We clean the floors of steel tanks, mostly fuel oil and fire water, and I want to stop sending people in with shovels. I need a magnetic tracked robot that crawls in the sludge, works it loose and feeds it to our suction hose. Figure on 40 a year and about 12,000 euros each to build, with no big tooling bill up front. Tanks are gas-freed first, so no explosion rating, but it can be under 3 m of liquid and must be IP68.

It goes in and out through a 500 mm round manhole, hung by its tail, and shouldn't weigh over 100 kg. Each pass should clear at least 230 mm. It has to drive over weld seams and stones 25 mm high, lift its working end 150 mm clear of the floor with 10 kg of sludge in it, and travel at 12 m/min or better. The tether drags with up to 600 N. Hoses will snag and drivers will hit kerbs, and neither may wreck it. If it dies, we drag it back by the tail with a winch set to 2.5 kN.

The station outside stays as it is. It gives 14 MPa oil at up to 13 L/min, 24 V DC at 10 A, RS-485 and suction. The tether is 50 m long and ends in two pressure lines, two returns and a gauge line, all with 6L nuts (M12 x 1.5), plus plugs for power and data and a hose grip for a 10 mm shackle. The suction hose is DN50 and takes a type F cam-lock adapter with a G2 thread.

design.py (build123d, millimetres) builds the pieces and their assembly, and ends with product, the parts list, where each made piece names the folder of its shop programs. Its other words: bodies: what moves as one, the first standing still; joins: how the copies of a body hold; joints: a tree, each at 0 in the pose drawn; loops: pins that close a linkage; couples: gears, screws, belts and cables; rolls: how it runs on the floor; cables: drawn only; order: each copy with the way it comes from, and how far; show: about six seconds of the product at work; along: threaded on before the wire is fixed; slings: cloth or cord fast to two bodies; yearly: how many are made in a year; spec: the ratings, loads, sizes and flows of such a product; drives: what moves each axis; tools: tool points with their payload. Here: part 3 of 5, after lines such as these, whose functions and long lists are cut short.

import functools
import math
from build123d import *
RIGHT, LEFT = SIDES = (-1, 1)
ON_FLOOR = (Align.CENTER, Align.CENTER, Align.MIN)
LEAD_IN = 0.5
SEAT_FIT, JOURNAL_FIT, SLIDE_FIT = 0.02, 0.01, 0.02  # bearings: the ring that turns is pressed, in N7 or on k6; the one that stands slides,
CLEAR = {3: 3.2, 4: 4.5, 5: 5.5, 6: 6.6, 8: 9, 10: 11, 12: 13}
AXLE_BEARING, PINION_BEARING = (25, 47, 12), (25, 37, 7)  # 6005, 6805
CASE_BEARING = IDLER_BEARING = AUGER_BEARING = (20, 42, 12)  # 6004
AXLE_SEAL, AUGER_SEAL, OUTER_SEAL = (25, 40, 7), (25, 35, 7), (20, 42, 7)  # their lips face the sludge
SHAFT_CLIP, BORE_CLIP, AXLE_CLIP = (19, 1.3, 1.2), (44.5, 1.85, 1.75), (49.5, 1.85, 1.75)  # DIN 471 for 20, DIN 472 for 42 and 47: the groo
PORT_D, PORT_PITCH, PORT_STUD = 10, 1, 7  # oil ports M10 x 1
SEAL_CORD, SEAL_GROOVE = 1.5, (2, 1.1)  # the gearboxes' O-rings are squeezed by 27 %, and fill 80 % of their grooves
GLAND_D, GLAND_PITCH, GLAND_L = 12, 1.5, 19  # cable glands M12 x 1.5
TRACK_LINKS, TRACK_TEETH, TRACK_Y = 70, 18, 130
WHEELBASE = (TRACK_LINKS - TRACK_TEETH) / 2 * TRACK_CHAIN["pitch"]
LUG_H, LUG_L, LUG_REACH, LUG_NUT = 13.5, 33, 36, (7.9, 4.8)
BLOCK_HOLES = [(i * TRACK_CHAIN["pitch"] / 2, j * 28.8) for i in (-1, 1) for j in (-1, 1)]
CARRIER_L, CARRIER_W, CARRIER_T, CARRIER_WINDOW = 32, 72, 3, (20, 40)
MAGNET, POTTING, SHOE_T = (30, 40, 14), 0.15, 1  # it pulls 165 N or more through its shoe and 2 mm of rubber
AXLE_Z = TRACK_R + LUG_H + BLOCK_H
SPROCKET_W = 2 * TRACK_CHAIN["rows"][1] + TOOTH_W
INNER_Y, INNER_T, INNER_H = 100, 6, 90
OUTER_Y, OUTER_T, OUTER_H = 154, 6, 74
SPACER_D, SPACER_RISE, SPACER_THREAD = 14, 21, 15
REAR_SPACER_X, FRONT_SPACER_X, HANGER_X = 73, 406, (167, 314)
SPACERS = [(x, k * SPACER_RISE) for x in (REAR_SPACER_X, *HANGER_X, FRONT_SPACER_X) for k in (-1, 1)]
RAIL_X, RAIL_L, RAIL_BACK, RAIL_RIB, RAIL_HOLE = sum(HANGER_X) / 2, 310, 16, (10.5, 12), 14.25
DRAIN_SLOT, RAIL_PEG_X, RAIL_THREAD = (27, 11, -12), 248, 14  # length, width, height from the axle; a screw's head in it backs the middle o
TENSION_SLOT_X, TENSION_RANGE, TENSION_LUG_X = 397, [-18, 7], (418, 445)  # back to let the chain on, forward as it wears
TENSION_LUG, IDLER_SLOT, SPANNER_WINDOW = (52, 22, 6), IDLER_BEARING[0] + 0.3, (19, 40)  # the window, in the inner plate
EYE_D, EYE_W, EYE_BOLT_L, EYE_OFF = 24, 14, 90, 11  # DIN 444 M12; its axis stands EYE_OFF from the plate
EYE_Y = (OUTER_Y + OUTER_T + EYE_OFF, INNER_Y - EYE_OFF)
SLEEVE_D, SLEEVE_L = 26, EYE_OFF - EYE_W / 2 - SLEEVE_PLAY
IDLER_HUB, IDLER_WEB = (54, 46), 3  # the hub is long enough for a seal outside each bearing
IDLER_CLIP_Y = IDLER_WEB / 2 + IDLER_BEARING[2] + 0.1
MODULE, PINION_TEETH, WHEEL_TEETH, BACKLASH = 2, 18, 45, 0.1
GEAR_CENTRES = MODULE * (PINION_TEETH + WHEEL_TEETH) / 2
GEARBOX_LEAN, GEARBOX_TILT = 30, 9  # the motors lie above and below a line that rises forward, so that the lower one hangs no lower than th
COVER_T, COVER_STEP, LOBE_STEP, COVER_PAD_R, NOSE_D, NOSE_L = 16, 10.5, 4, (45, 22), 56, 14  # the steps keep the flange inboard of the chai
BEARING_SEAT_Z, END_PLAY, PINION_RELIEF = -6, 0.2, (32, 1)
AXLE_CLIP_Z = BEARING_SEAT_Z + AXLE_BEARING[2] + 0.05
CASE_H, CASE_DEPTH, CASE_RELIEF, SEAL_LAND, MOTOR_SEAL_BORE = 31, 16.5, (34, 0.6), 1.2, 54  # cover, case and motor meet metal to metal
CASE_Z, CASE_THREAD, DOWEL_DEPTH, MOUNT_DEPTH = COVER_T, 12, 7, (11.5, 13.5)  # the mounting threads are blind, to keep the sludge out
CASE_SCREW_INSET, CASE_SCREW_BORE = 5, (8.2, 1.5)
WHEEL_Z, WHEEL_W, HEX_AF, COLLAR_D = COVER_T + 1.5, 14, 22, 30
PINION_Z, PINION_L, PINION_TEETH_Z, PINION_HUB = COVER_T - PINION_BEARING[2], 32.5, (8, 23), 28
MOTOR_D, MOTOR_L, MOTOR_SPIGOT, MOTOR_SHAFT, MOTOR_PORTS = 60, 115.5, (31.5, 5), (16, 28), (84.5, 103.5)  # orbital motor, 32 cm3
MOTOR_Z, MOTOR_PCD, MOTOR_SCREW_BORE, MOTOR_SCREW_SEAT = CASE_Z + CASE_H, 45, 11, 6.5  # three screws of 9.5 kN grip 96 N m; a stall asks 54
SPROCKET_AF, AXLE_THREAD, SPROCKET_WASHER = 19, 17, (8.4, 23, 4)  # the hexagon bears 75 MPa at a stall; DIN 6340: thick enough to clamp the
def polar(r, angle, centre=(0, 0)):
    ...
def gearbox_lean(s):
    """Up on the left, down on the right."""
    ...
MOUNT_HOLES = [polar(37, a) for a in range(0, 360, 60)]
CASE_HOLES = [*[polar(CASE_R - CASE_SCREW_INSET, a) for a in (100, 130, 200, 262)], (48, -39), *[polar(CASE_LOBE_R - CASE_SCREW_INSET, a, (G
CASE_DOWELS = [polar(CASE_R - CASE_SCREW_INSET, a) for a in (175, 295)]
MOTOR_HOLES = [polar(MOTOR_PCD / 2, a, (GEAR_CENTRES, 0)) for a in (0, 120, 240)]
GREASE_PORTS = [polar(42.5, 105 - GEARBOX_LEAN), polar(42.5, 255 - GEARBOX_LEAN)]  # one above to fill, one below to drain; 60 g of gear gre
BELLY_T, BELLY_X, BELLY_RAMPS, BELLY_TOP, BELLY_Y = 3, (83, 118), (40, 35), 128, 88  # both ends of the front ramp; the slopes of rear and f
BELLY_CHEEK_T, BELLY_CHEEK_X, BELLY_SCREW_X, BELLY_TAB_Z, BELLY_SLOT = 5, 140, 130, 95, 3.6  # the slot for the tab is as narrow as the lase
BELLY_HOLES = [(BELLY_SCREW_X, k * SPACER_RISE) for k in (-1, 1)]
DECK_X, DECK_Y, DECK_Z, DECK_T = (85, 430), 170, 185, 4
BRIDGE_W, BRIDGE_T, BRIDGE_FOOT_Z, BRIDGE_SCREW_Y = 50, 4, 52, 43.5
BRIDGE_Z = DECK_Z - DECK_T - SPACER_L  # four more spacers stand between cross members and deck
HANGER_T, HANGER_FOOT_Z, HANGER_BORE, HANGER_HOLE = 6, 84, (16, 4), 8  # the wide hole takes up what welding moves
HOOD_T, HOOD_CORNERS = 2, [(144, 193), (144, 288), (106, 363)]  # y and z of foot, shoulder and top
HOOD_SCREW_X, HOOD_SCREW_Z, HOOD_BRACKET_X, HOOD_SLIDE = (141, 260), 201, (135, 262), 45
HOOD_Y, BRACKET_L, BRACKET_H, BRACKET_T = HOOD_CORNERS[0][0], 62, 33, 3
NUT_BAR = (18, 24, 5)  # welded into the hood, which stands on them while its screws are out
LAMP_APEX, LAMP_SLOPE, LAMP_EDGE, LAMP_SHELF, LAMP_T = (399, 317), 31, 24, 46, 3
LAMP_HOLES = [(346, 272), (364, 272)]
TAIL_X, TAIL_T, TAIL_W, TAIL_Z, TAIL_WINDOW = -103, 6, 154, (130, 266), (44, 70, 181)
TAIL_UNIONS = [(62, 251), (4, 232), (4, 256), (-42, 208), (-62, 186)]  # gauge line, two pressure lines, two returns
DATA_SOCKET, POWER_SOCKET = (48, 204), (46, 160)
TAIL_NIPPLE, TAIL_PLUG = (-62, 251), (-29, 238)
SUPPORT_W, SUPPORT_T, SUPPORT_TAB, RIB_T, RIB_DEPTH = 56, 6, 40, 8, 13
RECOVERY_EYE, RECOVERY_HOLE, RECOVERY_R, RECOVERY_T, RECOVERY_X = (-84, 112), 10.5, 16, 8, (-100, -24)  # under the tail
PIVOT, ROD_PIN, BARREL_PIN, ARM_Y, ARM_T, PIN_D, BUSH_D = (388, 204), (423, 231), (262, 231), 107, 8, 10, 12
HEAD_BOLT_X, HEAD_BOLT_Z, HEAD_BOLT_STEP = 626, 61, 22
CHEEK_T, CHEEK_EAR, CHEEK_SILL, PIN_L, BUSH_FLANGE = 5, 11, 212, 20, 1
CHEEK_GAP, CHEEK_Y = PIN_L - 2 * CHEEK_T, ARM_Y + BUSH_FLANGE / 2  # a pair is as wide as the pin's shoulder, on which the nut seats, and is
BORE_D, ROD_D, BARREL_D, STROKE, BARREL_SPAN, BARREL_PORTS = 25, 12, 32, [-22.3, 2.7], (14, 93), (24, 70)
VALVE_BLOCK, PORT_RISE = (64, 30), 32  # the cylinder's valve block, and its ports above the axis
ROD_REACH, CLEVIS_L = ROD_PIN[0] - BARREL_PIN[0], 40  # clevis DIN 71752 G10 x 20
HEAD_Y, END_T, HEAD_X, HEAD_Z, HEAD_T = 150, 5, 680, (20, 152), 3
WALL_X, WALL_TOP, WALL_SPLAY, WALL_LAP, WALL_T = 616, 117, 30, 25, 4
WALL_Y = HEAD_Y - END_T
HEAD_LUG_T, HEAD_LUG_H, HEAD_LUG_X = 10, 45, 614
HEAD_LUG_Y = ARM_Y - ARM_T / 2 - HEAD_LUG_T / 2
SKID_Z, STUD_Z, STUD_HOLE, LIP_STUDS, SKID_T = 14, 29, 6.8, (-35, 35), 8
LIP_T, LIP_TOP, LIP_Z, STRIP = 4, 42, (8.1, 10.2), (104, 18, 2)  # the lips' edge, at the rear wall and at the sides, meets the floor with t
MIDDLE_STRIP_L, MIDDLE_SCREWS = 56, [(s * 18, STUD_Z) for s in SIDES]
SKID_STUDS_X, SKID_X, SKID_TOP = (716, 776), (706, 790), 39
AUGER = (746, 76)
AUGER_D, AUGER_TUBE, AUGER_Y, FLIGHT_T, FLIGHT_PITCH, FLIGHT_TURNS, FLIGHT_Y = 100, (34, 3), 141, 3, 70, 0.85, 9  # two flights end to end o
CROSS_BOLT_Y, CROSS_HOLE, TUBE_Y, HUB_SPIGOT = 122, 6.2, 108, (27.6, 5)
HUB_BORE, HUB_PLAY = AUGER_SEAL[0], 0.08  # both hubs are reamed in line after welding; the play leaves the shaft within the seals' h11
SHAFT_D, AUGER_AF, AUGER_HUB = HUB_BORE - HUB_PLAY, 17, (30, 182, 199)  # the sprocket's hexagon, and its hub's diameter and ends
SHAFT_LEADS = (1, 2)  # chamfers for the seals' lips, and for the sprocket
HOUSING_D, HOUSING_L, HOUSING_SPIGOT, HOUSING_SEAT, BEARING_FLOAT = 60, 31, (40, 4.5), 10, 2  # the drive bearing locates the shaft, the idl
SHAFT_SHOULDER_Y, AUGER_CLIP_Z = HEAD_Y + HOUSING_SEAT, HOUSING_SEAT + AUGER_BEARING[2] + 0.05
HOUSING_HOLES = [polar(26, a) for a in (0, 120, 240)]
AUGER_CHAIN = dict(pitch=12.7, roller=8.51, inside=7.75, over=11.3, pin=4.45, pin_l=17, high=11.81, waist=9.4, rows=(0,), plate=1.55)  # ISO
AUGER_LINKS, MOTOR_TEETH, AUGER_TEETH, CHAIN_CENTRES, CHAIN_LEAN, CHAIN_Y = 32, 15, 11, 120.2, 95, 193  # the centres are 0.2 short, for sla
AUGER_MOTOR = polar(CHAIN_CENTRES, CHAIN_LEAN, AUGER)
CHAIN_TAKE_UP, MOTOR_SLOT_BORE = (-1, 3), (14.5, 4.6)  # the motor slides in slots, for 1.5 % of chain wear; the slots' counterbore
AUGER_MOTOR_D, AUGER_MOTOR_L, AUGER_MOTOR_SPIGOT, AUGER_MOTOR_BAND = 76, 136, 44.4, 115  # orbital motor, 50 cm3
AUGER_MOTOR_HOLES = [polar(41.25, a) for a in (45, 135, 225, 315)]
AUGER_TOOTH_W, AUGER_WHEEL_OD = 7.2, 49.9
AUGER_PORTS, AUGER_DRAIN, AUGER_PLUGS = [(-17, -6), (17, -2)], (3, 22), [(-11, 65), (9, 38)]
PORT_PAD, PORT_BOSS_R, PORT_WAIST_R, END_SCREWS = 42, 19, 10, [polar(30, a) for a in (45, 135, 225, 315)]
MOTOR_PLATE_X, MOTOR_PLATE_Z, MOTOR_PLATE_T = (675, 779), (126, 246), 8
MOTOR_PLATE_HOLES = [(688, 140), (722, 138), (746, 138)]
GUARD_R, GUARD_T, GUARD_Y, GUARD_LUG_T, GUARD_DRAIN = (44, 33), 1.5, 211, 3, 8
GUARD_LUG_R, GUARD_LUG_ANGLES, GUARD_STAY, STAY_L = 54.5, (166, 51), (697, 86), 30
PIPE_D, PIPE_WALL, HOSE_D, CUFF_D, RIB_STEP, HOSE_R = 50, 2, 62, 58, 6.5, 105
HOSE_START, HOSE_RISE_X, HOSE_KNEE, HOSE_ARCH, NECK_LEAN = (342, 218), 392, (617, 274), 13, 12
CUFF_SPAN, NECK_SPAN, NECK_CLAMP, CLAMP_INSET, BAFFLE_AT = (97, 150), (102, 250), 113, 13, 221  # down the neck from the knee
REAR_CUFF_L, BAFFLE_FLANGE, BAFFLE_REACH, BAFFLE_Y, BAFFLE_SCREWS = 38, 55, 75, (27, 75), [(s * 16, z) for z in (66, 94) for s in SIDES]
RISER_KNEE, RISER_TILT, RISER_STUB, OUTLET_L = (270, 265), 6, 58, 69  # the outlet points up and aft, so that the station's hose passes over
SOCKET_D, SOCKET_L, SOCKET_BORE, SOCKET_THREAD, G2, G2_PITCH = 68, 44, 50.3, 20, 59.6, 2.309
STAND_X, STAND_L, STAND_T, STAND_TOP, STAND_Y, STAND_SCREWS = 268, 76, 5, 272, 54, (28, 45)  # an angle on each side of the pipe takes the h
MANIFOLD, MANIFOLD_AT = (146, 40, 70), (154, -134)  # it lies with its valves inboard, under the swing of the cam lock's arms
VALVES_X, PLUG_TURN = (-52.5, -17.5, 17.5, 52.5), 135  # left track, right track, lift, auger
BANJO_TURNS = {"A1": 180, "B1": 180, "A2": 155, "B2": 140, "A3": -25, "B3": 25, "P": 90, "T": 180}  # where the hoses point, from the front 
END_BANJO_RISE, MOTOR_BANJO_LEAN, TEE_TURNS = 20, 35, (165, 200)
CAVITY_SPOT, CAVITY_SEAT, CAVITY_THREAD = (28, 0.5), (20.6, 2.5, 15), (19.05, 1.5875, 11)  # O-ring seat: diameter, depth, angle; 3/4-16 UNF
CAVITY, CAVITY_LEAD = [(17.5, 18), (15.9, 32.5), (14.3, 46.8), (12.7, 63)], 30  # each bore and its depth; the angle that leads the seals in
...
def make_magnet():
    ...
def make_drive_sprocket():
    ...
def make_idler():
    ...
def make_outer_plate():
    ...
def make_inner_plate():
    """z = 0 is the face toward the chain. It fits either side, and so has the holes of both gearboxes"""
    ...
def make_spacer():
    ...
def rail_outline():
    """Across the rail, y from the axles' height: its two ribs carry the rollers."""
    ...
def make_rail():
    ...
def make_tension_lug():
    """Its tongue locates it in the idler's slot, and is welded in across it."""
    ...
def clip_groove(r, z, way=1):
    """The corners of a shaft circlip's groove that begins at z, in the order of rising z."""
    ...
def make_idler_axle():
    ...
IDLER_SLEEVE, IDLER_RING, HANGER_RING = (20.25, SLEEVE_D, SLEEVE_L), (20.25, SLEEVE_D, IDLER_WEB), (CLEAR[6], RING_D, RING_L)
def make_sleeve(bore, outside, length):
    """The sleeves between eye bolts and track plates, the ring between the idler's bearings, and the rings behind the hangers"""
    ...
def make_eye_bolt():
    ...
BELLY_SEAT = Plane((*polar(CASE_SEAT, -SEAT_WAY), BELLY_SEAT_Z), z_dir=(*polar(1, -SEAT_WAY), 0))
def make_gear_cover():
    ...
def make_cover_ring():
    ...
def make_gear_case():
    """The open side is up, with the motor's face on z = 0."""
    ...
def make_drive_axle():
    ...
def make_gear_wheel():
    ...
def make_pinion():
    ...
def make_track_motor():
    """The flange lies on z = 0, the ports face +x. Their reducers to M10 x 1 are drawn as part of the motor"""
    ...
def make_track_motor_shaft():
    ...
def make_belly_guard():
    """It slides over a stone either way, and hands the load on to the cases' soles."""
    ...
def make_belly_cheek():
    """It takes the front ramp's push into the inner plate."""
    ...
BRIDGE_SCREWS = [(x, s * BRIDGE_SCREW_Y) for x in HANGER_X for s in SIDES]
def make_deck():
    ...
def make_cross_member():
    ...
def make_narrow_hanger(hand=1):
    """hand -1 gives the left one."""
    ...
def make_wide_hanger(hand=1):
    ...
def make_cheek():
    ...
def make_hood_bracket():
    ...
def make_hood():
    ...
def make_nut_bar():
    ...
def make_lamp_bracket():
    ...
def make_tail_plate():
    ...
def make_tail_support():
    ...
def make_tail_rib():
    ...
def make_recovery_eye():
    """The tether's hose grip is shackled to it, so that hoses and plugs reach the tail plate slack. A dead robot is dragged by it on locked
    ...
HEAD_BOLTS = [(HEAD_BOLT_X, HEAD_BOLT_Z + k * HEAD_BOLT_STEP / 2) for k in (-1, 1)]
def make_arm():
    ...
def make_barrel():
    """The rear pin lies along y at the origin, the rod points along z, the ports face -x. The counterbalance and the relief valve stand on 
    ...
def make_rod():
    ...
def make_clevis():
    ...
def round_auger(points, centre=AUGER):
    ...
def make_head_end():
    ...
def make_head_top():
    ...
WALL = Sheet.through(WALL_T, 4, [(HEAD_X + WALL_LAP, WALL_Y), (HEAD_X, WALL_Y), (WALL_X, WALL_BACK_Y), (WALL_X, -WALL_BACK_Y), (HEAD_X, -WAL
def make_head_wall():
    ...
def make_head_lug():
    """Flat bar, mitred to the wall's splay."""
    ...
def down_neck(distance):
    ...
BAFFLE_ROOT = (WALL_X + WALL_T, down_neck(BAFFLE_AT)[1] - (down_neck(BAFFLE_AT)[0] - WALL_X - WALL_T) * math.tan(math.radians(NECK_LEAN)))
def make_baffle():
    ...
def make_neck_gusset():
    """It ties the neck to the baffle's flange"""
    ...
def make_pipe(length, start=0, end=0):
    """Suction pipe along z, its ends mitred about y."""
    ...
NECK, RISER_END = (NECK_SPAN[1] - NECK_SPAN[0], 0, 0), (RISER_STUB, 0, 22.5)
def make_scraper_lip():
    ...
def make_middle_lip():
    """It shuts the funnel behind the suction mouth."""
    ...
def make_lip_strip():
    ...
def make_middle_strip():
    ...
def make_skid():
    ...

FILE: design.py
def make_auger_tube():
    with BuildPart() as tube:
        Cylinder(AUGER_TUBE[0] / 2, 2 * TUBE_Y)
        Hole(AUGER_TUBE[0] / 2 - AUGER_TUBE[1])
    return tube.part


def auger_hub_section(stock=0):
    """z is the distance from the middle of the auger; stock is left in the bore until all is welded."""
    (spigot, long), bore, r = HUB_SPIGOT, HUB_BORE / 2 - stock, AUGER_TUBE[0] / 2
    return half_section([(bore, TUBE_Y - long), (spigot / 2, TUBE_Y - long), (spigot / 2, TUBE_Y), (r, TUBE_Y), (r, AUGER_Y, LEAD_IN), (bore, AUGER_Y, LEAD_IN + stock)])


@functools.cache
def make_auger_hub():
    """Welded into the tube's end; it slides on the shaft, and a cross bolt drives it."""
    with BuildPart() as hub:
        revolve(auger_hub_section(), Axis.Z)
        with Locations(Plane.YZ * Pos(0, CROSS_BOLT_Y)):
            Hole(CROSS_HOLE / 2)
    return hub.part


FLIGHT_R = (AUGER_TUBE[0] / 2 + 0.05, AUGER_D / 2)


def flight_section(radii=FLIGHT_R):
    """Through the axis; the sheet slopes most at its root, and so is deepest there."""
    deep = lambda r: FLIGHT_T / 2 * math.hypot(1, FLIGHT_PITCH / math.tau / r)
    return [(radii[0], -deep(radii[0])), (radii[1], -deep(radii[1])), (radii[1], deep(radii[1])), (radii[0], deep(radii[0]))]


def screwed(section, turns, left_hand):
    """Adds the section, swept along the flights' helix, to the open part."""
    with BuildLine() as path:
        Helix(FLIGHT_PITCH, turns * FLIGHT_PITCH, sum(FLIGHT_R) / 2, lefthand=left_hand)
    sweep(half_section(section), path=path.line, is_frenet=True)


@functools.cache
def make_flight(left_hand=False):
    """A sectional flight: a split ring, pressed to its pitch."""
    with BuildPart() as flight:
        screwed(flight_section(), FLIGHT_TURNS, left_hand)
    return flight.part


SHAFT_ENDS = (-SHAFT_SHOULDER_Y - AUGER_BEARING[2], AUGER_HUB[2] - 0.3)
AUGER_HEXAGON = shaft_hexagon(AUGER_AF)


def auger_shaft_section():
    """z is the distance from the middle of the auger, toward the sprocket."""
    (low, high), shoulder, land, journal = SHAFT_ENDS, SHAFT_SHOULDER_Y, SHAFT_D / 2, (AUGER_BEARING[0] + JOURNAL_FIT) / 2
    return half_section([(0, low), (journal, low, LEAD_IN), (journal, -shoulder), (land, -shoulder, SHAFT_LEADS[0]), (land, shoulder, SHAFT_LEADS[0]), (journal, shoulder),
                         *clip_groove(journal, HEAD_Y + AUGER_CLIP_Z), (journal, high, SHAFT_LEADS[1]), (0, high)])


def make_auger_shaft():
    """It runs right through the auger, so that both bearings take the chain's overhung pull."""
    with BuildPart() as shaft:
        revolve(auger_shaft_section(), Axis.Z)
        mill_hexagon(AUGER_HEXAGON, AUGER_HUB[1], AUGER_HUB[2] - AUGER_HUB[1])
        with Locations(*[Plane.YZ * Pos(0, s * CROSS_BOLT_Y) for s in SIDES]):
            Hole(CROSS_HOLE / 2)
        with Locations((0, 0, SHAFT_ENDS[1])):
            tapped(8, AXLE_THREAD)
    return shaft.part


def auger_sprocket_section():
    """The teeth lie about z = 0, and z points inboard."""
    hub, near, far, tip, half = AUGER_HUB[0] / 2, CHAIN_Y - AUGER_HUB[1], CHAIN_Y - AUGER_HUB[2], AUGER_WHEEL_OD / 2, AUGER_TOOTH_W / 2
    bore = AUGER_AF / 2 - 0.1
    return half_section([(bore, far), (hub, far, 0.3), (hub, -half), (tip - 4, -half), (tip, 0.8 - half), (tip, half - 0.8), (tip - 4, half), (hub, half), (hub, near, 0.3), (bore, near, LEAD_IN)])


def make_auger_sprocket():
    """08B-1, on a hexagon"""
    with BuildPart() as sprocket:
        revolve(auger_sprocket_section(), Axis.Z)
        extrude(Face(Wire.make_circle(AUGER_WHEEL_OD)) - chain_teeth(AUGER_CHAIN, AUGER_TEETH, AUGER_WHEEL_OD + 0.4), amount=AUGER_TOOTH_W, both=True, mode=Mode.SUBTRACT)
        hexagon(AUGER_AF, CHAIN_Y - AUGER_HUB[2], AUGER_HUB[2] - AUGER_HUB[1], Mode.SUBTRACT)
    return sprocket.part


def housing_section(driven):
    """The bearing goes in from outboard. The drive housing reaches through the motor plate, and has a circlip's groove."""
    (spigot, long), seat, r, seal = HOUSING_SPIGOT, (AUGER_BEARING[1] + SLIDE_FIT) / 2, HOUSING_D / 2, AUGER_SEAL[1] / 2
    flange, shoulder = (MOTOR_PLATE_T, HOUSING_SEAT) if driven else (0, HOUSING_SEAT - BEARING_FLOAT)
    root, top = BORE_CLIP[0] / 2, AUGER_CLIP_Z + BORE_CLIP[1]
    groove = [(seat, top), (root, top), (root, AUGER_CLIP_Z), (seat, AUGER_CLIP_Z)] * driven
    return half_section([(seal, -long, LEAD_IN), (spigot / 2, -long, LEAD_IN), (spigot / 2, flange), (r, flange), (r, HOUSING_L, LEAD_IN), (seat, HOUSING_L, LEAD_IN), *groove, (seat, shoulder), (seal, shoulder)])


def make_housing(driven):
    with BuildPart() as housing:
        revolve(housing_section(driven), Axis.Z)
        with Locations(*HOUSING_HOLES):
            Hole(CLEAR[4] / 2)
    return housing.part


GUARD_SCREWS = [polar(GUARD_LUG_R, a, AUGER_MOTOR) for a in GUARD_LUG_ANGLES]


def take_up_slots(centres, wide):
    """Slots along the chain, for what stands at these centres when it is new."""
    with BuildSketch() as slots:
        with Locations(*[polar(sum(CHAIN_TAKE_UP) / 2, CHAIN_LEAN, centre) for centre in centres]):
            SlotCenterToCenter(CHAIN_TAKE_UP[1] - CHAIN_TAKE_UP[0], wide, rotation=CHAIN_LEAN)
    return slots.sketch

def make_motor_plate():
    """Its tongue runs down inside the guard to the auger's bearing, and so takes the chain's pull."""
    (x0, x1), (z0, z1) = MOTOR_PLATE_X, MOTOR_PLATE_Z
    with BuildPart() as plate:
        with BuildSketch():
            add(rounded([(x0, z0, 4), (x1, z0, 4), (x1, z1, 7), (x0, z1, 7)]))
            add(oval(AUGER_MOTOR, GUARD_R[0] - GUARD_T - 1, AUGER, GUARD_R[1] - GUARD_T - 1))
            holes([AUGER], HOUSING_SPIGOT[0] + 0.2)
            holes(round_auger(HOUSING_HOLES), CLEAR[4])
            add(take_up_slots([AUGER_MOTOR], AUGER_MOTOR_SPIGOT + 0.3), mode=Mode.SUBTRACT)
            add(take_up_slots(round_auger(AUGER_MOTOR_HOLES, AUGER_MOTOR), CLEAR[8]), mode=Mode.SUBTRACT)
            holes(MOTOR_PLATE_HOLES, CLEAR[6])
            holes(GUARD_SCREWS, 5)
        extrude(amount=MOTOR_PLATE_T)
        extrude(Pos(0, 0, MOTOR_PLATE_T) * take_up_slots(round_auger(AUGER_MOTOR_HOLES, AUGER_MOTOR), MOTOR_SLOT_BORE[0]), amount=-MOTOR_SLOT_BORE[1], mode=Mode.SUBTRACT)
    return plate.part


def make_auger_motor():
    """The flange lies on z = 0 and the body runs down -z; its plugged side ports face +y. The end ports' reducers to M10 x 1 are drawn as part of it"""
    r, long = AUGER_MOTOR_D / 2, AUGER_MOTOR_L
    with BuildPart() as motor:
        revolve(half_section([(15.2, 3), (AUGER_MOTOR_SPIGOT / 2, 3, LEAD_IN), (AUGER_MOTOR_SPIGOT / 2, 0), (r - 6, 0), (r - 6, -26), (r, -40), (r, 18 - long), (r - 2, 18 - long), (r - 2, 12 - long), (r, 12 - long), (r, -long, 2),
                              (27, -long), (0, -long), (0, -40), (15.2, -40)]), Axis.Z)
        with BuildSketch():
            RectangleRounded(2 * r, 2 * r, 10)
            holes([(0, 0)], 31)
        extrude(amount=-15)
        with BuildSketch(Plane.XZ.offset(-PORT_PAD)) as pad:
            with Locations(*[(x, -z) for x, z in AUGER_PLUGS]):
                Circle(PORT_BOSS_R)
            fillet(pad.vertices().sort_by_distance((*[k * sum(v) / 2 for k, v in zip((1, -1), zip(*AUGER_PLUGS))], 0))[:2], PORT_WAIST_R)
        extrude(amount=20)
        with BuildSketch(Plane.XY.offset(-long)):
            with Locations(*END_SCREWS):
                RegularPolygon(5, 6, major_radius=False)
        extrude(amount=-5)
        for x, z in AUGER_PLUGS:
            with BuildSketch(Plane.XZ.offset(-PORT_PAD) * Pos(x, -z)):
                Circle(12.5)
            extrude(amount=-3)
            with BuildSketch(Plane.XZ.offset(-PORT_PAD) * Pos(x, -z)):
                RegularPolygon(9, 6, major_radius=False)
                Circle(4, mode=Mode.SUBTRACT)
            extrude(amount=-15)
        with Locations(*AUGER_MOTOR_HOLES):
            Hole(4, 15)
        with Locations(*[Pos(x, y, -long) * Rot(180, 0, 0) for x, y in (*AUGER_PORTS, AUGER_DRAIN)]):
            Hole(PORT_D / 2, 10)
    return motor.part


def make_auger_motor_shaft():
    with BuildPart() as shaft:
        revolve(half_section([(0, -39.9), (15.15, -39.9), (15.15, 5), (12.5, 5), (12.5, 48, LEAD_IN), (0, 48)]), Axis.Z)
        with Locations((12, 0, 30)):
            Box(7, 8, 30)
    return shaft.part


def make_band_clamp():
    r = AUGER_MOTOR_D / 2
    with BuildPart() as clamp:
        Cylinder(r + 0.8, 15)
        with Locations((-r - 5, 2)):
            Box(10, 22, 13)
        with Locations(Plane.XZ * Pos(-r - 6, 0, 4)):
            Cylinder(2.5, 42)
        with Locations(Plane.XZ * Pos(-r - 6, 0, -16)):
            Cylinder(5, 6)
        Hole(r)
    return clamp.part


def guard_outline():
    return oval(AUGER_MOTOR, GUARD_R[0], AUGER, GUARD_R[1])


GUARD_TAPER = math.degrees(math.asin((GUARD_R[0] - GUARD_R[1]) / CHAIN_CENTRES))
GUARD_SIDE = CHAIN_CENTRES * math.cos(math.radians(GUARD_TAPER))
GUARD_SEAM = polar(GUARD_SIDE / 4, CHAIN_LEAN - GUARD_TAPER, polar(GUARD_R[1], CHAIN_LEAN - 90 - GUARD_TAPER, AUGER))
RIM = Sheet(GUARD_T, GUARD_SEAM, CHAIN_LEAN - GUARD_TAPER, [GUARD_SIDE * 3 / 4, GUARD_SIDE, GUARD_SIDE / 4 - 0.2],
            [(180 + 2 * GUARD_TAPER, GUARD_R[0] - GUARD_T), (180 - 2 * GUARD_TAPER, GUARD_R[1] - GUARD_T)])


def guard_rim_blank():
    """x is the distance from the middle plane; the inner edge steps over the motor plate."""
    step = lambda k: (MOTOR_PLATE_Z[0] - 1.5 - RIM.planes[k].origin.Z) / RIM.planes[k].y_dir.Z
    inner, plate, outer = HEAD_Y, HEAD_Y + MOTOR_PLATE_T, GUARD_Y - GUARD_T
    with BuildSketch() as blank:
        Polygon((inner, 0), (outer, 0), (outer, RIM.length), (inner, RIM.length), (inner, step(1)), (plate, step(1)), (plate, step(0)), (inner, step(0)), align=None)
        holes([(CHAIN_Y, (RIM.spans[1][1] + RIM.spans[2][0]) / 2)], GUARD_DRAIN)
    return blank.face()


def make_guard_rim():
    with BuildPart() as rim:
        RIM.fold(Face(guard_rim_blank().outer_wire()))
        with Locations(Plane((CHAIN_Y, *polar(-GUARD_R[1], CHAIN_LEAN, AUGER)), z_dir=(0, *polar(-1, CHAIN_LEAN)))):
            Hole(GUARD_DRAIN / 2, 2 * GUARD_T)
    return rim.part


def make_guard_face():
    with BuildPart() as face:
        extrude(guard_outline(), amount=GUARD_T, dir=(0, 0, 1))
    return face.part


@functools.cache
def make_guard_lug():
    with BuildPart() as lug:
        with BuildSketch():
            SlotCenterPoint((GUARD_LUG_R - 10, 0), (GUARD_LUG_R, 0), 14)
            holes([(0, 0)], 2 * GUARD_R[0])
            holes([(GUARD_LUG_R, 0)], CLEAR[5])
        extrude(amount=GUARD_LUG_T)
    return lug.part


def make_guard_stay():
    with BuildPart() as stay:
        with BuildSketch():
            SlotCenterPoint((GUARD_STAY[0] + 15, GUARD_STAY[1]), GUARD_STAY, 16)
            add(guard_outline(), mode=Mode.SUBTRACT)
            holes([GUARD_STAY], CLEAR[5])
        extrude(amount=GUARD_LUG_T)
    return stay.part


# ---------------------------------------------------------------- suction line

def make_suction_hose():
    corners = [HOSE_START, (HOSE_RISE_X, HOSE_START[1]), down_neck(-HOSE_ARCH), down_neck(CUFF_SPAN[1])]
    with BuildLine(Plane.XZ) as centre:
        FilletPolyline(*corners, radius=HOSE_R)
    path = centre.wire()
    if path.position_at(0).X > HOSE_RISE_X:
        path = Wire([edge.reversed() for edge in path.order_edges()[::-1]])
    ribs = int((path.length - REAR_CUFF_L - CUFF_SPAN[1] + CUFF_SPAN[0]) / RIB_STEP)
    wave = [(0, CUFF_D - 3), (0.2, HOSE_D - 1), (0.42, HOSE_D), (0.64, HOSE_D - 1), (0.84, CUFF_D - 3)]
    stations = [(0, CUFF_D), (REAR_CUFF_L - 1, CUFF_D), *[(REAR_CUFF_L + (k + f) * RIB_STEP, d) for k in range(ribs) for f, d in wave], (REAR_CUFF_L + ribs * RIB_STEP, CUFF_D), (path.length, CUFF_D)]
    ring = lambda s, d: Wire.make_circle(d / 2, Plane(path.position_at(s / path.length), x_dir=(0, 1, 0), z_dir=path.tangent_at(s / path.length)))
    outside = Solid.make_loft([ring(s, d) for s, d in stations], ruled=True)
    inside = Solid.make_loft([ring(s, PIPE_D) for s in [0, *[s for s, _ in stations[1:-1:10]], stations[-2][0], path.length]], ruled=True)
    with BuildPart() as hose:
        add(outside, clean=False)
        add(inside, clean=False, mode=Mode.SUBTRACT)
    return hose.part


@functools.cache
def make_hose_clamp(collar=False):
    """A safety clamp's collar reaches past the hose's end and grips the pipe."""
    r = CUFF_D / 2
    end = [(r + 2, CLAMP_INSET + 2), (PIPE_D / 2 + 2, CLAMP_INSET + 4), (PIPE_D / 2 + 2, CLAMP_INSET + 12), (PIPE_D / 2, CLAMP_INSET + 12), (PIPE_D / 2, CLAMP_INSET), (r, CLAMP_INSET)] if collar else [(r, 9)]
    with BuildPart() as clamp:
        revolve(half_section([(r, -9), (r + 3, -9, 0.6), (r + 3, -6), (r + 2, -5), (r + 2, 5), (r + 3, 6), (r + 3, 8), (r + 2, 9), *end]), Axis.Z)
        with Locations(*[(k * (r + 9), j * 5) for k in (-1, 1) for j in (-1, 1)]):
            Box(17, 4, 14)
        for k in (-1, 1):
            with BuildSketch(Plane.XZ * Pos(k * (r + 11), 0, 7)):
                RegularPolygon(5, 6, major_radius=False)
            extrude(amount=4)
            with Locations(Plane.XZ * Pos(k * (r + 11), 0, -3)):
                Cylinder(3, 24)
    return clamp.part


def socket_section():
    thread, tube = SOCKET_THREAD, SOCKET_BORE / 2
    return half_section([(G2 / 2, 0), (SOCKET_D / 2, 0, 1), (SOCKET_D / 2, SOCKET_L, 3), (tube, SOCKET_L, LEAD_IN), (tube, thread + 3), (G2 / 2 + 0.2, thread + 3), (G2 / 2 + 0.2, thread - 3), (G2 / 2, thread - 3)])


def make_riser_socket():
    with BuildPart() as socket:
        revolve(socket_section(), Axis.Z)
    return socket.part


def make_cam_lock():
    with BuildPart() as adapter:
        hexagon(65, 0, 10)
        revolve(half_section([(0, -16), (G2 / 2, -16, 1), (G2 / 2, 0), (31.5, 0), (31.5, 30), (28.5, 34), (28, 38), (28.5, 42), (31.5, 46), (31.5, 58, 2.5), (0, 58)]), Axis.Z)
        Hole(PIPE_D / 2 - PIPE_WALL)
    return adapter.part


STAND = Sheet.through(STAND_T, 5, [(PIPE_D / 2, STAND_TOP), (PIPE_D / 2, DECK_Z), (STAND_Y, DECK_Z)])


def stand_blank():
    half = STAND_L / 2
    with BuildSketch() as blank:
        add(rounded([(-half, 0, 12), (half, 0, 12), (half, STAND.length, 6), (-half, STAND.length, 6)]))
        holes([(k * STAND_SCREWS[0], STAND.v(1, STAND_SCREWS[1], DECK_Z)) for k in (-1, 1)], CLEAR[6])
    return blank.face()


@functools.cache
def make_riser_stand():
    with BuildPart() as stand:
        STAND.fold(stand_blank())
    return stand.part


# ---------------------------------------------------------------- valves and control

def cavity_tapers():
    """Radius and depth at both ends of each cone: the O-ring's seat, then the three lead-ins."""
    seat, depth, angle = CAVITY_SEAT
    lead = lambda wide, narrow: (wide - narrow) / 2 / math.tan(math.radians(CAVITY_LEAD))
    return [[(seat / 2 + depth * math.tan(math.radians(angle)), 0), (seat / 2, depth)],
            *[[(wide / 2, top), (narrow / 2, top + lead(wide, narrow))] for (wide, top), (narrow, _) in zip(CAVITY, CAVITY[1:])]]


def cavity_section():
    """z = 0 is the spot face."""
    (spot, rise), (thread, _, deep), (seat, *leads), (last, bottom) = CAVITY_SPOT, CAVITY_THREAD, cavity_tapers(), CAVITY[-1]
    threaded = [(thread / 2, CAVITY_SEAT[1] + (CAVITY_SEAT[0] - thread) / 2), (thread / 2, deep), (CAVITY[0][0] / 2, deep)]
    points = [(0, -rise), (spot / 2, -rise), (spot / 2, 0), *seat, *threaded, *[p for lead in leads for p in lead], (last / 2, bottom), (0, bottom)]
    return half_section([(r, -depth) for r, depth in points])


def make_manifold():
    """The cavities run down z, and the ports' face looks along -y."""
    long, wide, high = MANIFOLD
    ends = [Plane((k * long / 2, 0, LEVEL[name]), z_dir=(k, 0, 0)) for k in (-1, 1) for name in "PT"]
    on_top = lambda places: [Plane((x, -wide / 2, z), z_dir=(0, -1, 0)) for x, z in places]
    with BuildPart() as block:
        Box(*MANIFOLD, align=ON_FLOOR)
        for x in VALVES_X:
            revolve(Pos(x, 0, CAVITY_Z) * cavity_section(), Axis((x, 0, 0), (0, 0, 1)), mode=Mode.SUBTRACT)
        with Locations(*ends, *on_top(TOP_PORTS.values())):
            Hole(PORT_D / 2, PORT_DEPTH[0])
            Hole(PORT_CORE / 2, PORT_DEPTH[1])
        with Locations(*ends):
            Hole(GALLERY_D / 2, long / 2)
        with Locations(*on_top(TOP_PORTS.values())):
            Hole(PASSAGE_D / 2, wide / 2)
        with Locations(*on_top(MANIFOLD_HOLES)):
            CounterBoreHole(MANIFOLD_BORE[2] / 2, MANIFOLD_BORE[0] / 2, MANIFOLD_BORE[1])
    return block.part


def box_outline(grow=0):
    with BuildSketch() as outline:
        RectangleRounded(BOX[0] + 2 * grow, BOX[1], BOX_R[0])
    return outline.face()


def box_room(grow=0):
    with BuildSketch() as room:
        RectangleRounded(BOX[0] - 2 * (BOX_WALL - grow), BOX[1] - 2 * (BOX_WALL - grow), BOX_R[1] + grow)
    return room.face()


def cord_groove():
    return box_room(CORD_OFF + CORD_GROOVE[0] / 2) - box_room(CORD_OFF - CORD_GROOVE[0] / 2)


GLANDS = [Plane((x, -BOX[1] / 2, GLAND_Z), z_dir=(0, -1, 0)) for x in SIDE_GLANDS] + [Plane((-BOX[0] / 2, y, GLAND_Z), z_dir=(-1, 0, 0)) for y in REAR_GLANDS]


def make_control_box():
    with BuildPart() as box:
        extrude(box_outline(), amount=BOX[2])
        extrude(box_outline(BOX_EAR[0]), amount=BOX_EAR[1])
        extrude(Pos(0, 0, BOX_FLOOR) * box_room(), amount=BOX[2], mode=Mode.SUBTRACT)
        extrude(Pos(0, 0, BOX[2]) * cord_groove(), amount=CORD_GROOVE[1], dir=(0, 0, -1), mode=Mode.SUBTRACT)
        with Locations(*EAR_HOLES):
            Hole(CLEAR[4] / 2)
        with Locations(*[(x, y, BOX[2]) for x, y in LID_HOLES]):
            tapped(4, LID_THREAD)
        with Locations(*[(x, y, BOX_FLOOR) for x, y in BOARD_HOLES]):
            tapped(3, PILLAR_THREAD)
        with Locations(*GLANDS):
            Hole(GLAND_D / 2, BOX_WALL + 2)
    return box.part


def make_lid_ring():
    with BuildPart() as ring:
        laid_ring(box_room(CORD_OFF).outer_wire(), CORD_D)
    return ring.part


def make_box_lid():
    with BuildPart() as lid:
        with BuildSketch():
            add(box_outline())
            holes(LID_HOLES, CLEAR[4])
        extrude(amount=LID_T)
    return lid.part


def make_valve_board():
    with BuildPart() as board:
        with BuildSketch():
            RectangleRounded(*BOARD[:2], BOARD_R)
            holes(BOARD_HOLES, CLEAR[3])
        extrude(amount=BOARD[2])
    return board.part


# ---------------------------------------------------------------- places

def place(origin, z_dir, x_dir=None):
    return Plane(origin, x_dir=x_dir, z_dir=z_dir).location


def outward(s, x, y, z):
    """At y from the middle on side s, with z pointing outboard."""
    return place((x, s * y, z), (0, s, 0), (1, 0, 0))


def inward(s, x, y, z):
    return place((x, s * y, z), (0, -s, 0), (1, 0, 0))


def upright(s, y, t):
    """For a plate drawn in x and z, from y to y + t on side s."""
    return outward(RIGHT, 0, y if s == RIGHT else -y - t, 0)


def gearbox(s):
    x, z = polar(1, s * gearbox_lean(s))
    return place((0, s * INNER_Y, AXLE_Z), (0, -s, 0), (x, 0, z))


def track_motor(s):
    return gearbox(s) * Pos(GEAR_CENTRES, 0, MOTOR_Z) * Rot(0, 0, -GEARBOX_LEAN)


def pinion(s):
    return gearbox(s) * Pos(GEAR_CENTRES, 0) * Rot(0, 0, (180 + s * GEARBOX_TILT * WHEEL_TEETH) / PINION_TEETH)


def chain(s):
    return upright(s, TRACK_Y, 0) * Pos(0, AXLE_Z)


def cylinder(s):
    return place((BARREL_PIN[0], s * ARM_Y, BARREL_PIN[1]), (1, 0, 0), (0, 0, -1))


def cylinder_port(s, k):
    return Pos(BARREL_PIN[0] + BARREL_PORTS[k], s * ARM_Y, BARREL_PIN[1] + PORT_RISE) * Rot(0, 0, TEE_TURNS[k] if s == RIGHT else -90)


def neck(distance):
    (x, z), (dx, dz) = down_neck(distance), polar(1, NECK_LEAN - 90)
    return place((x, 0, z), (dx, 0, dz), (-dz, 0, dx))


def splay(s):
    """The middle of the inside of the head's slanting wall, with y up from the floor."""
    dx, dy = polar(1, -WALL_SPLAY)
    _, x, y = WALL.planes[1].from_local_coords((0, sum(WALL.spans[1]) / 2, WALL_T))
    return place((x, s * y, 0), (dx, s * dy, 0), (-s * dy, dx, 0))


def top_port(name):
    x, z = TOP_PORTS[name]
    return Pos(MANIFOLD_AT[0] + x, MANIFOLD_AT[1] + z, DECK_Z + MANIFOLD[1]) * Rot(0, 0, BANJO_TURNS.get(name, 0))


def end_port(k, name, rise=0):
    """At the manifold's rear (-1) or front (1), with x pointing inboard and up."""
    return place((MANIFOLD_AT[0] + k * MANIFOLD[0] / 2, MANIFOLD_AT[1] + LEVEL[name], DECK_Z + MANIFOLD[1] / 2), (k, 0, 0), (0, *polar(1, rise)))


def motor_port(s, z):
    return track_motor(s) * place((MOTOR_D / 2, 0, z), (1, 0, 0), (0, *polar(1, 90 - s * (90 - MOTOR_BANJO_LEAN))))


def tail(y, z):
    return place((TAIL_X, y, z), (1, 0, 0), (0, 1, 0))


def chain_wheel(centre, pin):
    """A sprocket of the auger drive, its hub inboard and a gap on one of the chain's pins."""
    hub, at = Vector(centre[0], -CHAIN_Y, centre[1]), (AUGER_DRIVE * AUGER_PATH[pin] * Pos(-AUGER_CHAIN["pitch"] / 2, 0)).position
    return place(hub, (0, 1, 0), at - hub)


FLIP = Rot(180, 0, 0)
CROSSWISE = place((0, 0, 0), (0, 0, 1), (0, -1, 0))  # for a sheet whose bends run across the robot
BLOCKS = [chain(s) * link * Pos(0, LUG_H) * Rot(-90, 0, 0) for s in SIDES for link in TRACK_PATH[::2]]
MAGNETIC = [k % 2 == (k > 5) for _ in SIDES for k in range(TRACK_LINKS // 2)]  # the count is odd: two tread blocks meet under the deck, as two magnet blocks would hold a dead robot against the winch
MAGNET_BLOCKS = [at for at, magnetic in zip(BLOCKS, MAGNETIC) if magnetic]
TREAD_BLOCKS = [at for at, magnetic in zip(BLOCKS, MAGNETIC) if not magnetic]
TRACK_SPACERS = [outward(s, x, INNER_Y + INNER_T, AXLE_Z + z) for s in SIDES for x, z in SPACERS]
DECK_POSTS = [Pos(x, y, BRIDGE_Z) for x, y in BRIDGE_SCREWS]
EYE_BOLTS = [place((WHEELBASE, s * y, AXLE_Z), (1, 0, 0), (0, 0, 1)) for s in SIDES for y in EYE_Y]
AXLE_ENDS = [at for s in SIDES for at in (outward(s, WHEELBASE, EYE_Y[0] + EYE_W / 2, AXLE_Z), inward(s, WHEELBASE, EYE_Y[1] - EYE_W / 2, AXLE_Z))]
IDLER_SIDES = [at for s in SIDES for at in (outward(s, WHEELBASE, TRACK_Y, AXLE_Z), inward(s, WHEELBASE, TRACK_Y, AXLE_Z))]
PINS = [(s, x, y - PIN_L / 2, z) for s in SIDES for (x, z), y in ((PIVOT, CHEEK_Y), (BARREL_PIN, CHEEK_Y), (ROD_PIN, ARM_Y))]
AUGER_DRIVE = outward(RIGHT, AUGER_MOTOR[0], CHAIN_Y, AUGER_MOTOR[1]) * Rot(0, 0, CHAIN_LEAN + 180)
MOTOR_WHEEL, AUGER_WHEEL = chain_wheel(AUGER_MOTOR, 0), chain_wheel(AUGER, 14)
AUGER_AXIS = AUGER_WHEEL * Pos(0, 0, CHAIN_Y)
AUGER_MOTOR_AT = outward(RIGHT, AUGER_MOTOR[0], HEAD_Y, AUGER_MOTOR[1])
HOUSINGS = [outward(s, AUGER[0], HEAD_Y, AUGER[1]) for s in SIDES]
STUDS = [splay(s) * Pos(x, STUD_Z) for s in SIDES for x in LIP_STUDS] + [inward(s, x, WALL_Y, STUD_Z) for s in SIDES for x in SKID_STUDS_X]
REAR_WALL = place((WALL_X + WALL_T, 0, 0), (1, 0, 0), (0, 1, 0))
SPROCKET_ENDS = [*[outward(s, 0, TRACK_Y + SPROCKET_W / 2, AXLE_Z) for s in SIDES], outward(RIGHT, AUGER[0], AUGER_HUB[2], AUGER[1])]
GUARD_SEATS = [outward(RIGHT, x, HEAD_Y + y + GUARD_LUG_T, z) for (x, z), y in zip([*GUARD_SCREWS, GUARD_STAY], (MOTOR_PLATE_T, MOTOR_PLATE_T, STAY_L))]
KNEE = place((RISER_KNEE[0], 0, RISER_KNEE[1]), (1, 0, 0), (0, 0, 1))
OUTLET = KNEE * Rot(0, -RISER_TILT, 0) * Pos(0, 0, -OUTLET_L)
SOCKET = OUTLET * Pos(0, 0, -SOCKET_THREAD - 3)
MANIFOLD_PLACE, BOX_PLACE = place((*MANIFOLD_AT, DECK_Z + MANIFOLD[1] / 2), (0, 1, 0), (1, 0, 0)), Pos(*BOX_AT, DECK_Z)
BOARD_Z = BOX_FLOOR + BOARD_LIFT
VALVES = [MANIFOLD_PLACE * Pos(x, 0, CAVITY_Z) * Rot(0, 0, PLUG_TURN) for x in VALVES_X]
MANIFOLD_BANJOS = [*map(top_port, BANJO_TURNS), *[end_port(k, "P", END_BANJO_RISE) for k in (-1, 1)]]
BANJOS = [*MANIFOLD_BANJOS, *[motor_port(s, z) for s in SIDES for z in MOTOR_PORTS], cylinder_port(LEFT, 0), cylinder_port(LEFT, 1)]
TEES = [cylinder_port(RIGHT, 0), cylinder_port(RIGHT, 1)]
ADAPTERS = [end_port(-1, "T"), top_port("A4"), top_port("B4"), *[AUGER_MOTOR_AT * Pos(x, y, -AUGER_MOTOR_L) * FLIP for x, y in AUGER_PORTS]]
UNIONS = [tail(*p) for p in TAIL_UNIONS]
SHACKLE = outward(RIGHT, RECOVERY_EYE[0], 0, RECOVERY_EYE[1])
BELLY_SCREWS = [gearbox(s) * Pos(0, 0, MOTOR_Z) * FLIP * BELLY_SEAT.location * Pos(0, 0, BELLY_T) for s in SIDES]

if __name__ == "__main__":
    assembly = Compound(children=[
        *[inward(s, 0, INNER_Y + INNER_T, AXLE_Z) * make_inner_plate() for s in SIDES],  # Inner plate
        *[upright(s, OUTER_Y, OUTER_T) * Pos(0, AXLE_Z) * make_outer_plate() for s in SIDES],  # Outer plate
        *[place((x, s * y, AXLE_Z), (1, 0, 0), (0, 0, -s * k)) * make_tension_lug() for s in SIDES for y, k in ((OUTER_Y + OUTER_T, 1), (INNER_Y, -1)) for x in TENSION_LUG_X],  # Tension lug
        *[at * make_spacer() for at in (*TRACK_SPACERS, *DECK_POSTS)],  # Spacer
        *[Pos(RAIL_X, s * TRACK_Y, AXLE_Z) * Rot(turn, 0, 0) * make_rail() for s in SIDES for turn in (0, 180)],  # Rail
        *[outward(s, x, OUTER_Y + OUTER_T, AXLE_Z + z) * make_cap_screw(6, 16) for s in SIDES for x, z in SPACERS if x not in HANGER_X],  # Outer plate screw
        *[outward(s, x, OUTER_Y + OUTER_T, AXLE_Z - SPACER_RISE) * make_button_screw(6, 16) for s in SIDES for x in HANGER_X],  # Rail screw
        *[outward(s, RAIL_PEG_X, TRACK_Y + rail_outline()[-2][0], AXLE_Z + DRAIN_SLOT[2]) * make_button_screw(6, 10) for s in SIDES],  # Rail peg
        *[inward(s, x, INNER_Y, AXLE_Z + z) * make_sunk_screw(6, 16) for s in SIDES for x, z in SPACERS[:2]],  # Sunk plate screw
        *[inward(s, x, INNER_Y, AXLE_Z + z) * make_cap_screw(6, 16) for s in SIDES for x, z in SPACERS[-2:]],  # Inner plate screw
        *[Pos(x, 0, 0) * make_cross_member() for x in HANGER_X],  # Cross member
        *[inward(s, x, INNER_Y - BRIDGE_T, AXLE_Z + z) * make_cap_screw(6, 20) for s in SIDES for x, z in SPACERS if x in HANGER_X],  # Cross member screw
        *[at * Pos(0, 0, -BRIDGE_T) * FLIP * make_cap_screw(6, 16) for at in DECK_POSTS],  # Post screw

        *[gearbox(s) * Pos(0, 0, CASE_Z + CASE_H) * FLIP * make_gear_case() for s in SIDES],  # Gear case
        *[gearbox(s) * make_gear_cover() for s in SIDES],  # Gear cover
        *[gearbox(s) * Pos(0, 0, CASE_Z + SEAL_GROOVE[1] - SEAL_CORD / 2) * make_cover_ring() for s in SIDES],  # Cover O-ring
        *[track_motor(s) * Pos(0, 0, SEAL_CORD / 2 - SEAL_GROOVE[1]) * make_o_ring(MOTOR_SEAL_BORE) for s in SIDES],  # Motor O-ring
        *[gearbox(s) * Pos(x, y, CASE_Z - 5.5) * make_dowel() for s in SIDES for x, y in CASE_DOWELS],  # Case dowel
        *[gearbox(s) * Pos(x, y, COVER_STEP + CASE_SCREW_BORE[1]) * FLIP * make_button_screw(4, 12) for s in SIDES for x, y in CASE_HOLES],  # Case screw
        *[gearbox(s) * Pos(x, y, -INNER_T) * FLIP * make_cap_screw(6, 16) for s in SIDES for x, y in MOUNT_HOLES],  # Gearbox screw
        *[gearbox(s) * Pos(x, y, CASE_Z + CASE_H) * make_screw_plug() for s in SIDES for x, y in GREASE_PORTS],  # Grease plug
        *[track_motor(s) * make_track_motor() for s in SIDES],  # Track motor
        *[pinion(s) * Pos(0, 0, MOTOR_Z) * make_track_motor_shaft() for s in SIDES],  # Track motor shaft
        *[gearbox(s) * Pos(x, y, CASE_Z + CASE_H - MOTOR_SCREW_SEAT) * FLIP * make_cap_screw(6, 16) for s in SIDES for x, y in MOTOR_HOLES],  # Track motor screw
        *[pinion(s) * Pos(0, 0, PINION_Z) * make_pinion() for s in SIDES],  # Pinion
        *[pinion(s) * Pos(0, 0, PINION_Z) * make_inner_ring(*PINION_BEARING) for s in SIDES],  # Pinion bearing inner ring
        *[pinion(s) * Pos(0, 0, PINION_Z) * make_outer_ring(*PINION_BEARING) for s in SIDES],  # Pinion bearing outer ring
        *[gearbox(s) * Pos(0, 0, WHEEL_Z) * Rot(0, 0, -s * GEARBOX_TILT) * make_gear_wheel() for s in SIDES],  # Gear wheel
        *[gearbox(s) * Pos(0, 0, WHEEL_Z + WHEEL_W) * make_washer(20.1, 26, 1) for s in SIDES],  # Shim ring
        *[inward(s, 0, INNER_Y, AXLE_Z) * make_drive_axle() for s in SIDES],  # Drive axle
        *[gearbox(s) * Pos(0, 0, BEARING_SEAT_Z) * make_inner_ring(*AXLE_BEARING) for s in SIDES],  # Axle bearing inner ring
        *[gearbox(s) * Pos(0, 0, BEARING_SEAT_Z) * make_outer_ring(*AXLE_BEARING) for s in SIDES],  # Axle bearing outer ring
        *[gearbox(s) * Pos(0, 0, AXLE_CLIP_Z) * make_bore_circlip(*AXLE_CLIP[::2]) for s in SIDES],  # Axle circlip
        *[gearbox(s) * Pos(0, 0, CASE_Z + CASE_DEPTH) * make_inner_ring(*CASE_BEARING) for s in SIDES],  # Case bearing inner ring
        *[gearbox(s) * Pos(0, 0, CASE_Z + CASE_DEPTH) * make_outer_ring(*CASE_BEARING) for s in SIDES],  # Case bearing outer ring
        *[gearbox(s) * Pos(0, 0, 0.3 - NOSE_L + AXLE_SEAL[2]) * FLIP * make_shaft_seal(*AXLE_SEAL) for s in SIDES],  # Axle seal
        *[outward(s, 0, TRACK_Y, AXLE_Z) * make_drive_sprocket() for s in SIDES],  # Drive sprocket

        *[at * make_washer(*SPROCKET_WASHER) for at in SPROCKET_ENDS],  # Sprocket washer
        *[at * Pos(0, 0, SPROCKET_WASHER[2]) * make_button_screw(8, 16) for at in SPROCKET_ENDS],  # Sprocket screw
        CROSSWISE * make_belly_guard(),  # Belly guard-1
        *[upright(s, INNER_Y - BELLY_CHEEK_T, BELLY_CHEEK_T) * make_belly_cheek() for s in SIDES],  # Belly cheek
        *[inward(s, x, INNER_Y - BELLY_CHEEK_T, AXLE_Z + z) * make_cap_screw(6, 10) for s in SIDES for x, z in BELLY_HOLES],  # Belly cheek screw
        *[at * make_button_screw(6, 12) for at in BELLY_SCREWS],  # Belly screw

        *[outward(s, WHEELBASE, TRACK_Y, AXLE_Z) * make_idler() for s in SIDES],  # Idler
        *[at * Pos(0, 0, IDLER_WEB / 2) * make_inner_ring(*IDLER_BEARING) for at in IDLER_SIDES],  # Idler bearing inner ring
        *[at * Pos(0, 0, IDLER_WEB / 2) * make_outer_ring(*IDLER_BEARING) for at in IDLER_SIDES],  # Idler bearing outer ring
        *[at * make_shaft_circlip() for at in (*[at * Pos(0, 0, IDLER_CLIP_Y) for at in IDLER_SIDES], HOUSINGS[0] * Pos(0, 0, AUGER_CLIP_Z))],  # Shaft circlip
        *[at * Pos(0, 0, IDLER_HUB[1] / 2 - OUTER_SEAL[2]) * make_shaft_seal(*OUTER_SEAL) for at in IDLER_SIDES],  # Idler seal
        *[outward(s, WHEELBASE, TRACK_Y - IDLER_WEB / 2, AXLE_Z) * make_sleeve(*IDLER_RING) for s in SIDES],  # Idler ring
        *[at * Pos(0, 0, -EYE_W - SLEEVE_L) * make_sleeve(*IDLER_SLEEVE) for at in AXLE_ENDS],  # Idler sleeve
        *[outward(s, WHEELBASE, sum(EYE_Y) / 2, AXLE_Z) * make_idler_axle() for s in SIDES],  # Idler axle
        *[at * make_eye_bolt() for at in EYE_BOLTS],  # Eye bolt
        *[at * make_washer(8.4, 16, 1.6) for at in AXLE_ENDS],  # Eye washer
        *[at * Pos(0, 0, 1.6) * make_cap_screw(8, 16) for at in AXLE_ENDS],  # Eye screw
        *[at * Pos(0, 0, TENSION_LUG_X[0] + TENSION_LUG[2] - WHEELBASE) * make_nut(12, crown=12) for at in EYE_BOLTS],  # Tension nut

        *[chain(s) * make_track_chain() for s in SIDES],  # Track chain
        *[at * make_block_carrier() for at in TREAD_BLOCKS],  # Block carrier
        *[at * make_magnet_shoe() for at in MAGNET_BLOCKS],  # Magnet shoe
        *[at * Pos(0, 0, CARRIER_T) * make_magnet() for at in MAGNET_BLOCKS],  # Magnet
        *[at * make_magnet_keeper() for at in MAGNET_BLOCKS],  # Magnet keeper
        *[at * make_magnet_block() for at in MAGNET_BLOCKS],  # Magnet block
        *[at * make_tread_block() for at in TREAD_BLOCKS],  # Tread block
        *[at * Pos(x, y, CARRIER_T + SHOE_T * magnetic) * make_cap_screw(4, 10) for at, magnetic in zip(BLOCKS, MAGNETIC) for x, y in BLOCK_HOLES],  # Block screw

        Pos(0, 0, DECK_Z - DECK_T) * make_deck(),  # Deck-1
        outward(RIGHT, 0, DECK_Y, 0) * make_narrow_hanger(),  # Right rear hanger-1
        outward(RIGHT, 0, DECK_Y, 0) * make_wide_hanger(),  # Right front hanger-1
        outward(LEFT, 0, DECK_Y, 0) * Rot(0, 0, 180) * make_narrow_hanger(-1),  # Left rear hanger-1
        outward(LEFT, 0, DECK_Y, 0) * Rot(0, 0, 180) * make_wide_hanger(-1),  # Left front hanger-1
        *[outward(s, x, OUTER_Y + OUTER_T, AXLE_Z + SPACER_RISE) * make_sleeve(*HANGER_RING) for s in SIDES for x in HANGER_X],  # Hanger ring
        *[outward(s, x, DECK_Y + HANGER_T - HANGER_BORE[1], AXLE_Z + SPACER_RISE) * make_button_screw(6, 30, 13.6) for s in SIDES for x in HANGER_X],  # Hanger screw
        *[Pos(x, y, DECK_Z) * make_button_screw(6, 16) for x, y in BRIDGE_SCREWS],  # Deck screw
        *[upright(s, y, CHEEK_T) * make_cheek() for s in SIDES for y in (CHEEK_Y + CHEEK_GAP / 2, CHEEK_Y - PIN_L / 2)],  # Cheek
        *[Pos(x, s * HOOD_Y, DECK_Z) * Rot(0, 0, 90 - 90 * s) * make_hood_bracket() for s in SIDES for x in HOOD_BRACKET_X],  # Hood bracket
        make_hood(),  # Hood-1
        *[upright(s, HOOD_Y - HOOD_T - NUT_BAR[2], NUT_BAR[2]) * Pos(x, 0) * make_nut_bar() for s in SIDES for x in HOOD_SCREW_X],  # Nut bar
        *[outward(s, x, HOOD_Y + BRACKET_T, HOOD_SCREW_Z) * make_cap_screw(5, 10) for s in SIDES for x in HOOD_SCREW_X],  # Hood screw
        outward(RIGHT, LAMP_APEX[0], -HOOD_Y - LAMP_T, LAMP_APEX[1]) * Rot(0, 0, -LAMP_SLOPE) * make_lamp_bracket(),  # Lamp bracket-1
        *[outward(LEFT, x, HOOD_Y + LAMP_T, z) * make_button_screw(5, 12) for x, z in LAMP_HOLES],  # Lamp screw
        *[inward(LEFT, x, HOOD_Y - HOOD_T, z) * make_nut(5, crown=6.2) for x, z in LAMP_HOLES],  # Lamp nut

        CROSSWISE * make_tail_support(),  # Tail support-1
        *[upright(s, SUPPORT_W / 2, RIB_T) * make_tail_rib() for s in SIDES],  # Tail rib
        tail(0, 0) * Pos(0, 0, -TAIL_T) * make_tail_plate(),  # Tail plate-1
        upright(RIGHT, -RECOVERY_T / 2, RECOVERY_T) * make_recovery_eye(),  # Recovery eye-1
        SHACKLE * make_shackle(),  # Tether shackle-1
        SHACKLE * make_shackle_pin(),  # Shackle pin-1
        *[at * make_tail_union() for at in UNIONS],  # Tail union
        tail(*DATA_SOCKET) * make_bulkhead_socket(),  # Data socket-1
        tail(*POWER_SOCKET) * make_bulkhead_socket(),  # Power socket-1
        *[tail(*p) * make_lock_nut() for p in (*TAIL_UNIONS, DATA_SOCKET, POWER_SOCKET)],  # Bulkhead nut
        tail(*TAIL_NIPPLE) * Pos(0, 0, -TAIL_T) * FLIP * make_nipple(),  # Nipple-1
        tail(*TAIL_NIPPLE) * make_nipple_cap(),  # Nipple cap-1
        tail(*TAIL_PLUG) * make_blanking_plug(),  # Blanking plug-1

        *[upright(s, ARM_Y - ARM_T / 2, ARM_T) * make_arm() for s in SIDES],  # Arm
        *[outward(s, x, ARM_Y + ARM_T / 2, z) * make_bush() for s in SIDES for x, z in (PIVOT, ROD_PIN)],  # Arm bush
        *[outward(s, x, y, z) * make_pin() for s, x, y, z in PINS],  # Pin
        *[inward(s, x, y, z) * make_washer(8.4, 16, 1.6) for s, x, y, z in PINS],  # Pin washer
        *[inward(s, x, y - 1.6, z) * make_nut(8, crown=9.2) for s, x, y, z in PINS],  # Pin nut
        *[cylinder(s) * make_barrel() for s in SIDES],  # Cylinder barrel
        *[cylinder(s) * make_rod() for s in SIDES],  # Cylinder rod
        *[cylinder(s) * Pos(0, 0, ROD_REACH - CLEVIS_L - 5) * make_nut(10, thin=True) for s in SIDES],  # Rod nut
        *[cylinder(s) * Pos(0, 0, ROD_REACH) * make_clevis() for s in SIDES],  # Clevis

        *[upright(s, WALL_Y, END_T) * make_head_end() for s in SIDES],  # Head end
        CROSSWISE * make_head_top(),  # Head top-1
        place((0, 0, 0), (0, 1, 0), (0, 0, 1)) * make_head_wall(),  # Head wall-1
        *[Pos(HEAD_LUG_X, s * HEAD_LUG_Y, HEAD_BOLT_Z) * Rot(90 - 90 * s, 0, 0) * make_head_lug() for s in SIDES],  # Head lug
        *[outward(s, x, ARM_Y + ARM_T / 2, z) * make_washer(8.4, 16, 1.6) for s in SIDES for x, z in HEAD_BOLTS],  # Head washer
        *[outward(s, x, ARM_Y + ARM_T / 2 + 1.6, z) * make_cap_screw(8, 20) for s in SIDES for x, z in HEAD_BOLTS],  # Head screw
        *[at * make_weld_stud() for at in STUDS],  # Weld stud
        *[at * make_scraper_lip() for at in (splay(RIGHT) * Pos(0, 0, LIP_T) * Rot(0, 180, 0), splay(LEFT))],  # Scraper lip
        *[splay(s) * Pos(0, 0, LIP_T) * make_lip_strip() for s in SIDES],  # Lip strip
        REAR_WALL * make_middle_lip(),  # Middle lip-1
        REAR_WALL * Pos(0, 0, LIP_T) * make_middle_strip(),  # Middle strip-1
        *[REAR_WALL * Pos(y, z, -WALL_T) * FLIP * make_button_screw(5, 20) for y, z in MIDDLE_SCREWS],  # Lip screw
        *[REAR_WALL * Pos(y, z, LIP_T + STRIP[2]) * make_nut(5, crown=6.2) for y, z in MIDDLE_SCREWS],  # Lip nut
        *[upright(s, WALL_Y - SKID_T, SKID_T) * make_skid() for s in SIDES],  # Skid
        *[at * Pos(0, 0, SKID_T) * make_washer(5.3, 15, 1.2) for at in STUDS[4:]],  # Skid washer
        *[at * Pos(0, 0, LIP_T + STRIP[2] if k < 4 else SKID_T + 1.2) * make_nut(5, crown=6.2) for k, at in enumerate(STUDS)],  # Stud nut
        CROSSWISE * make_baffle(),  # Baffle-1
        neck(NECK_SPAN[0]) * make_pipe(*NECK),  # Neck-1
        upright(RIGHT, -HEAD_T / 2, HEAD_T) * make_neck_gusset(),  # Neck gusset-1
        *[place((BAFFLE_ROOT[0] + HEAD_T, y, z), (1, 0, 0), (0, 1, 0)) * make_nut(5) for y, z in BAFFLE_SCREWS],  # Baffle nut
        *[place((WALL_X, y, z), (-1, 0, 0)) * make_button_screw(5, 12) for y, z in BAFFLE_SCREWS],  # Baffle screw

        AUGER_AXIS * make_auger_tube(),  # Auger tube-1
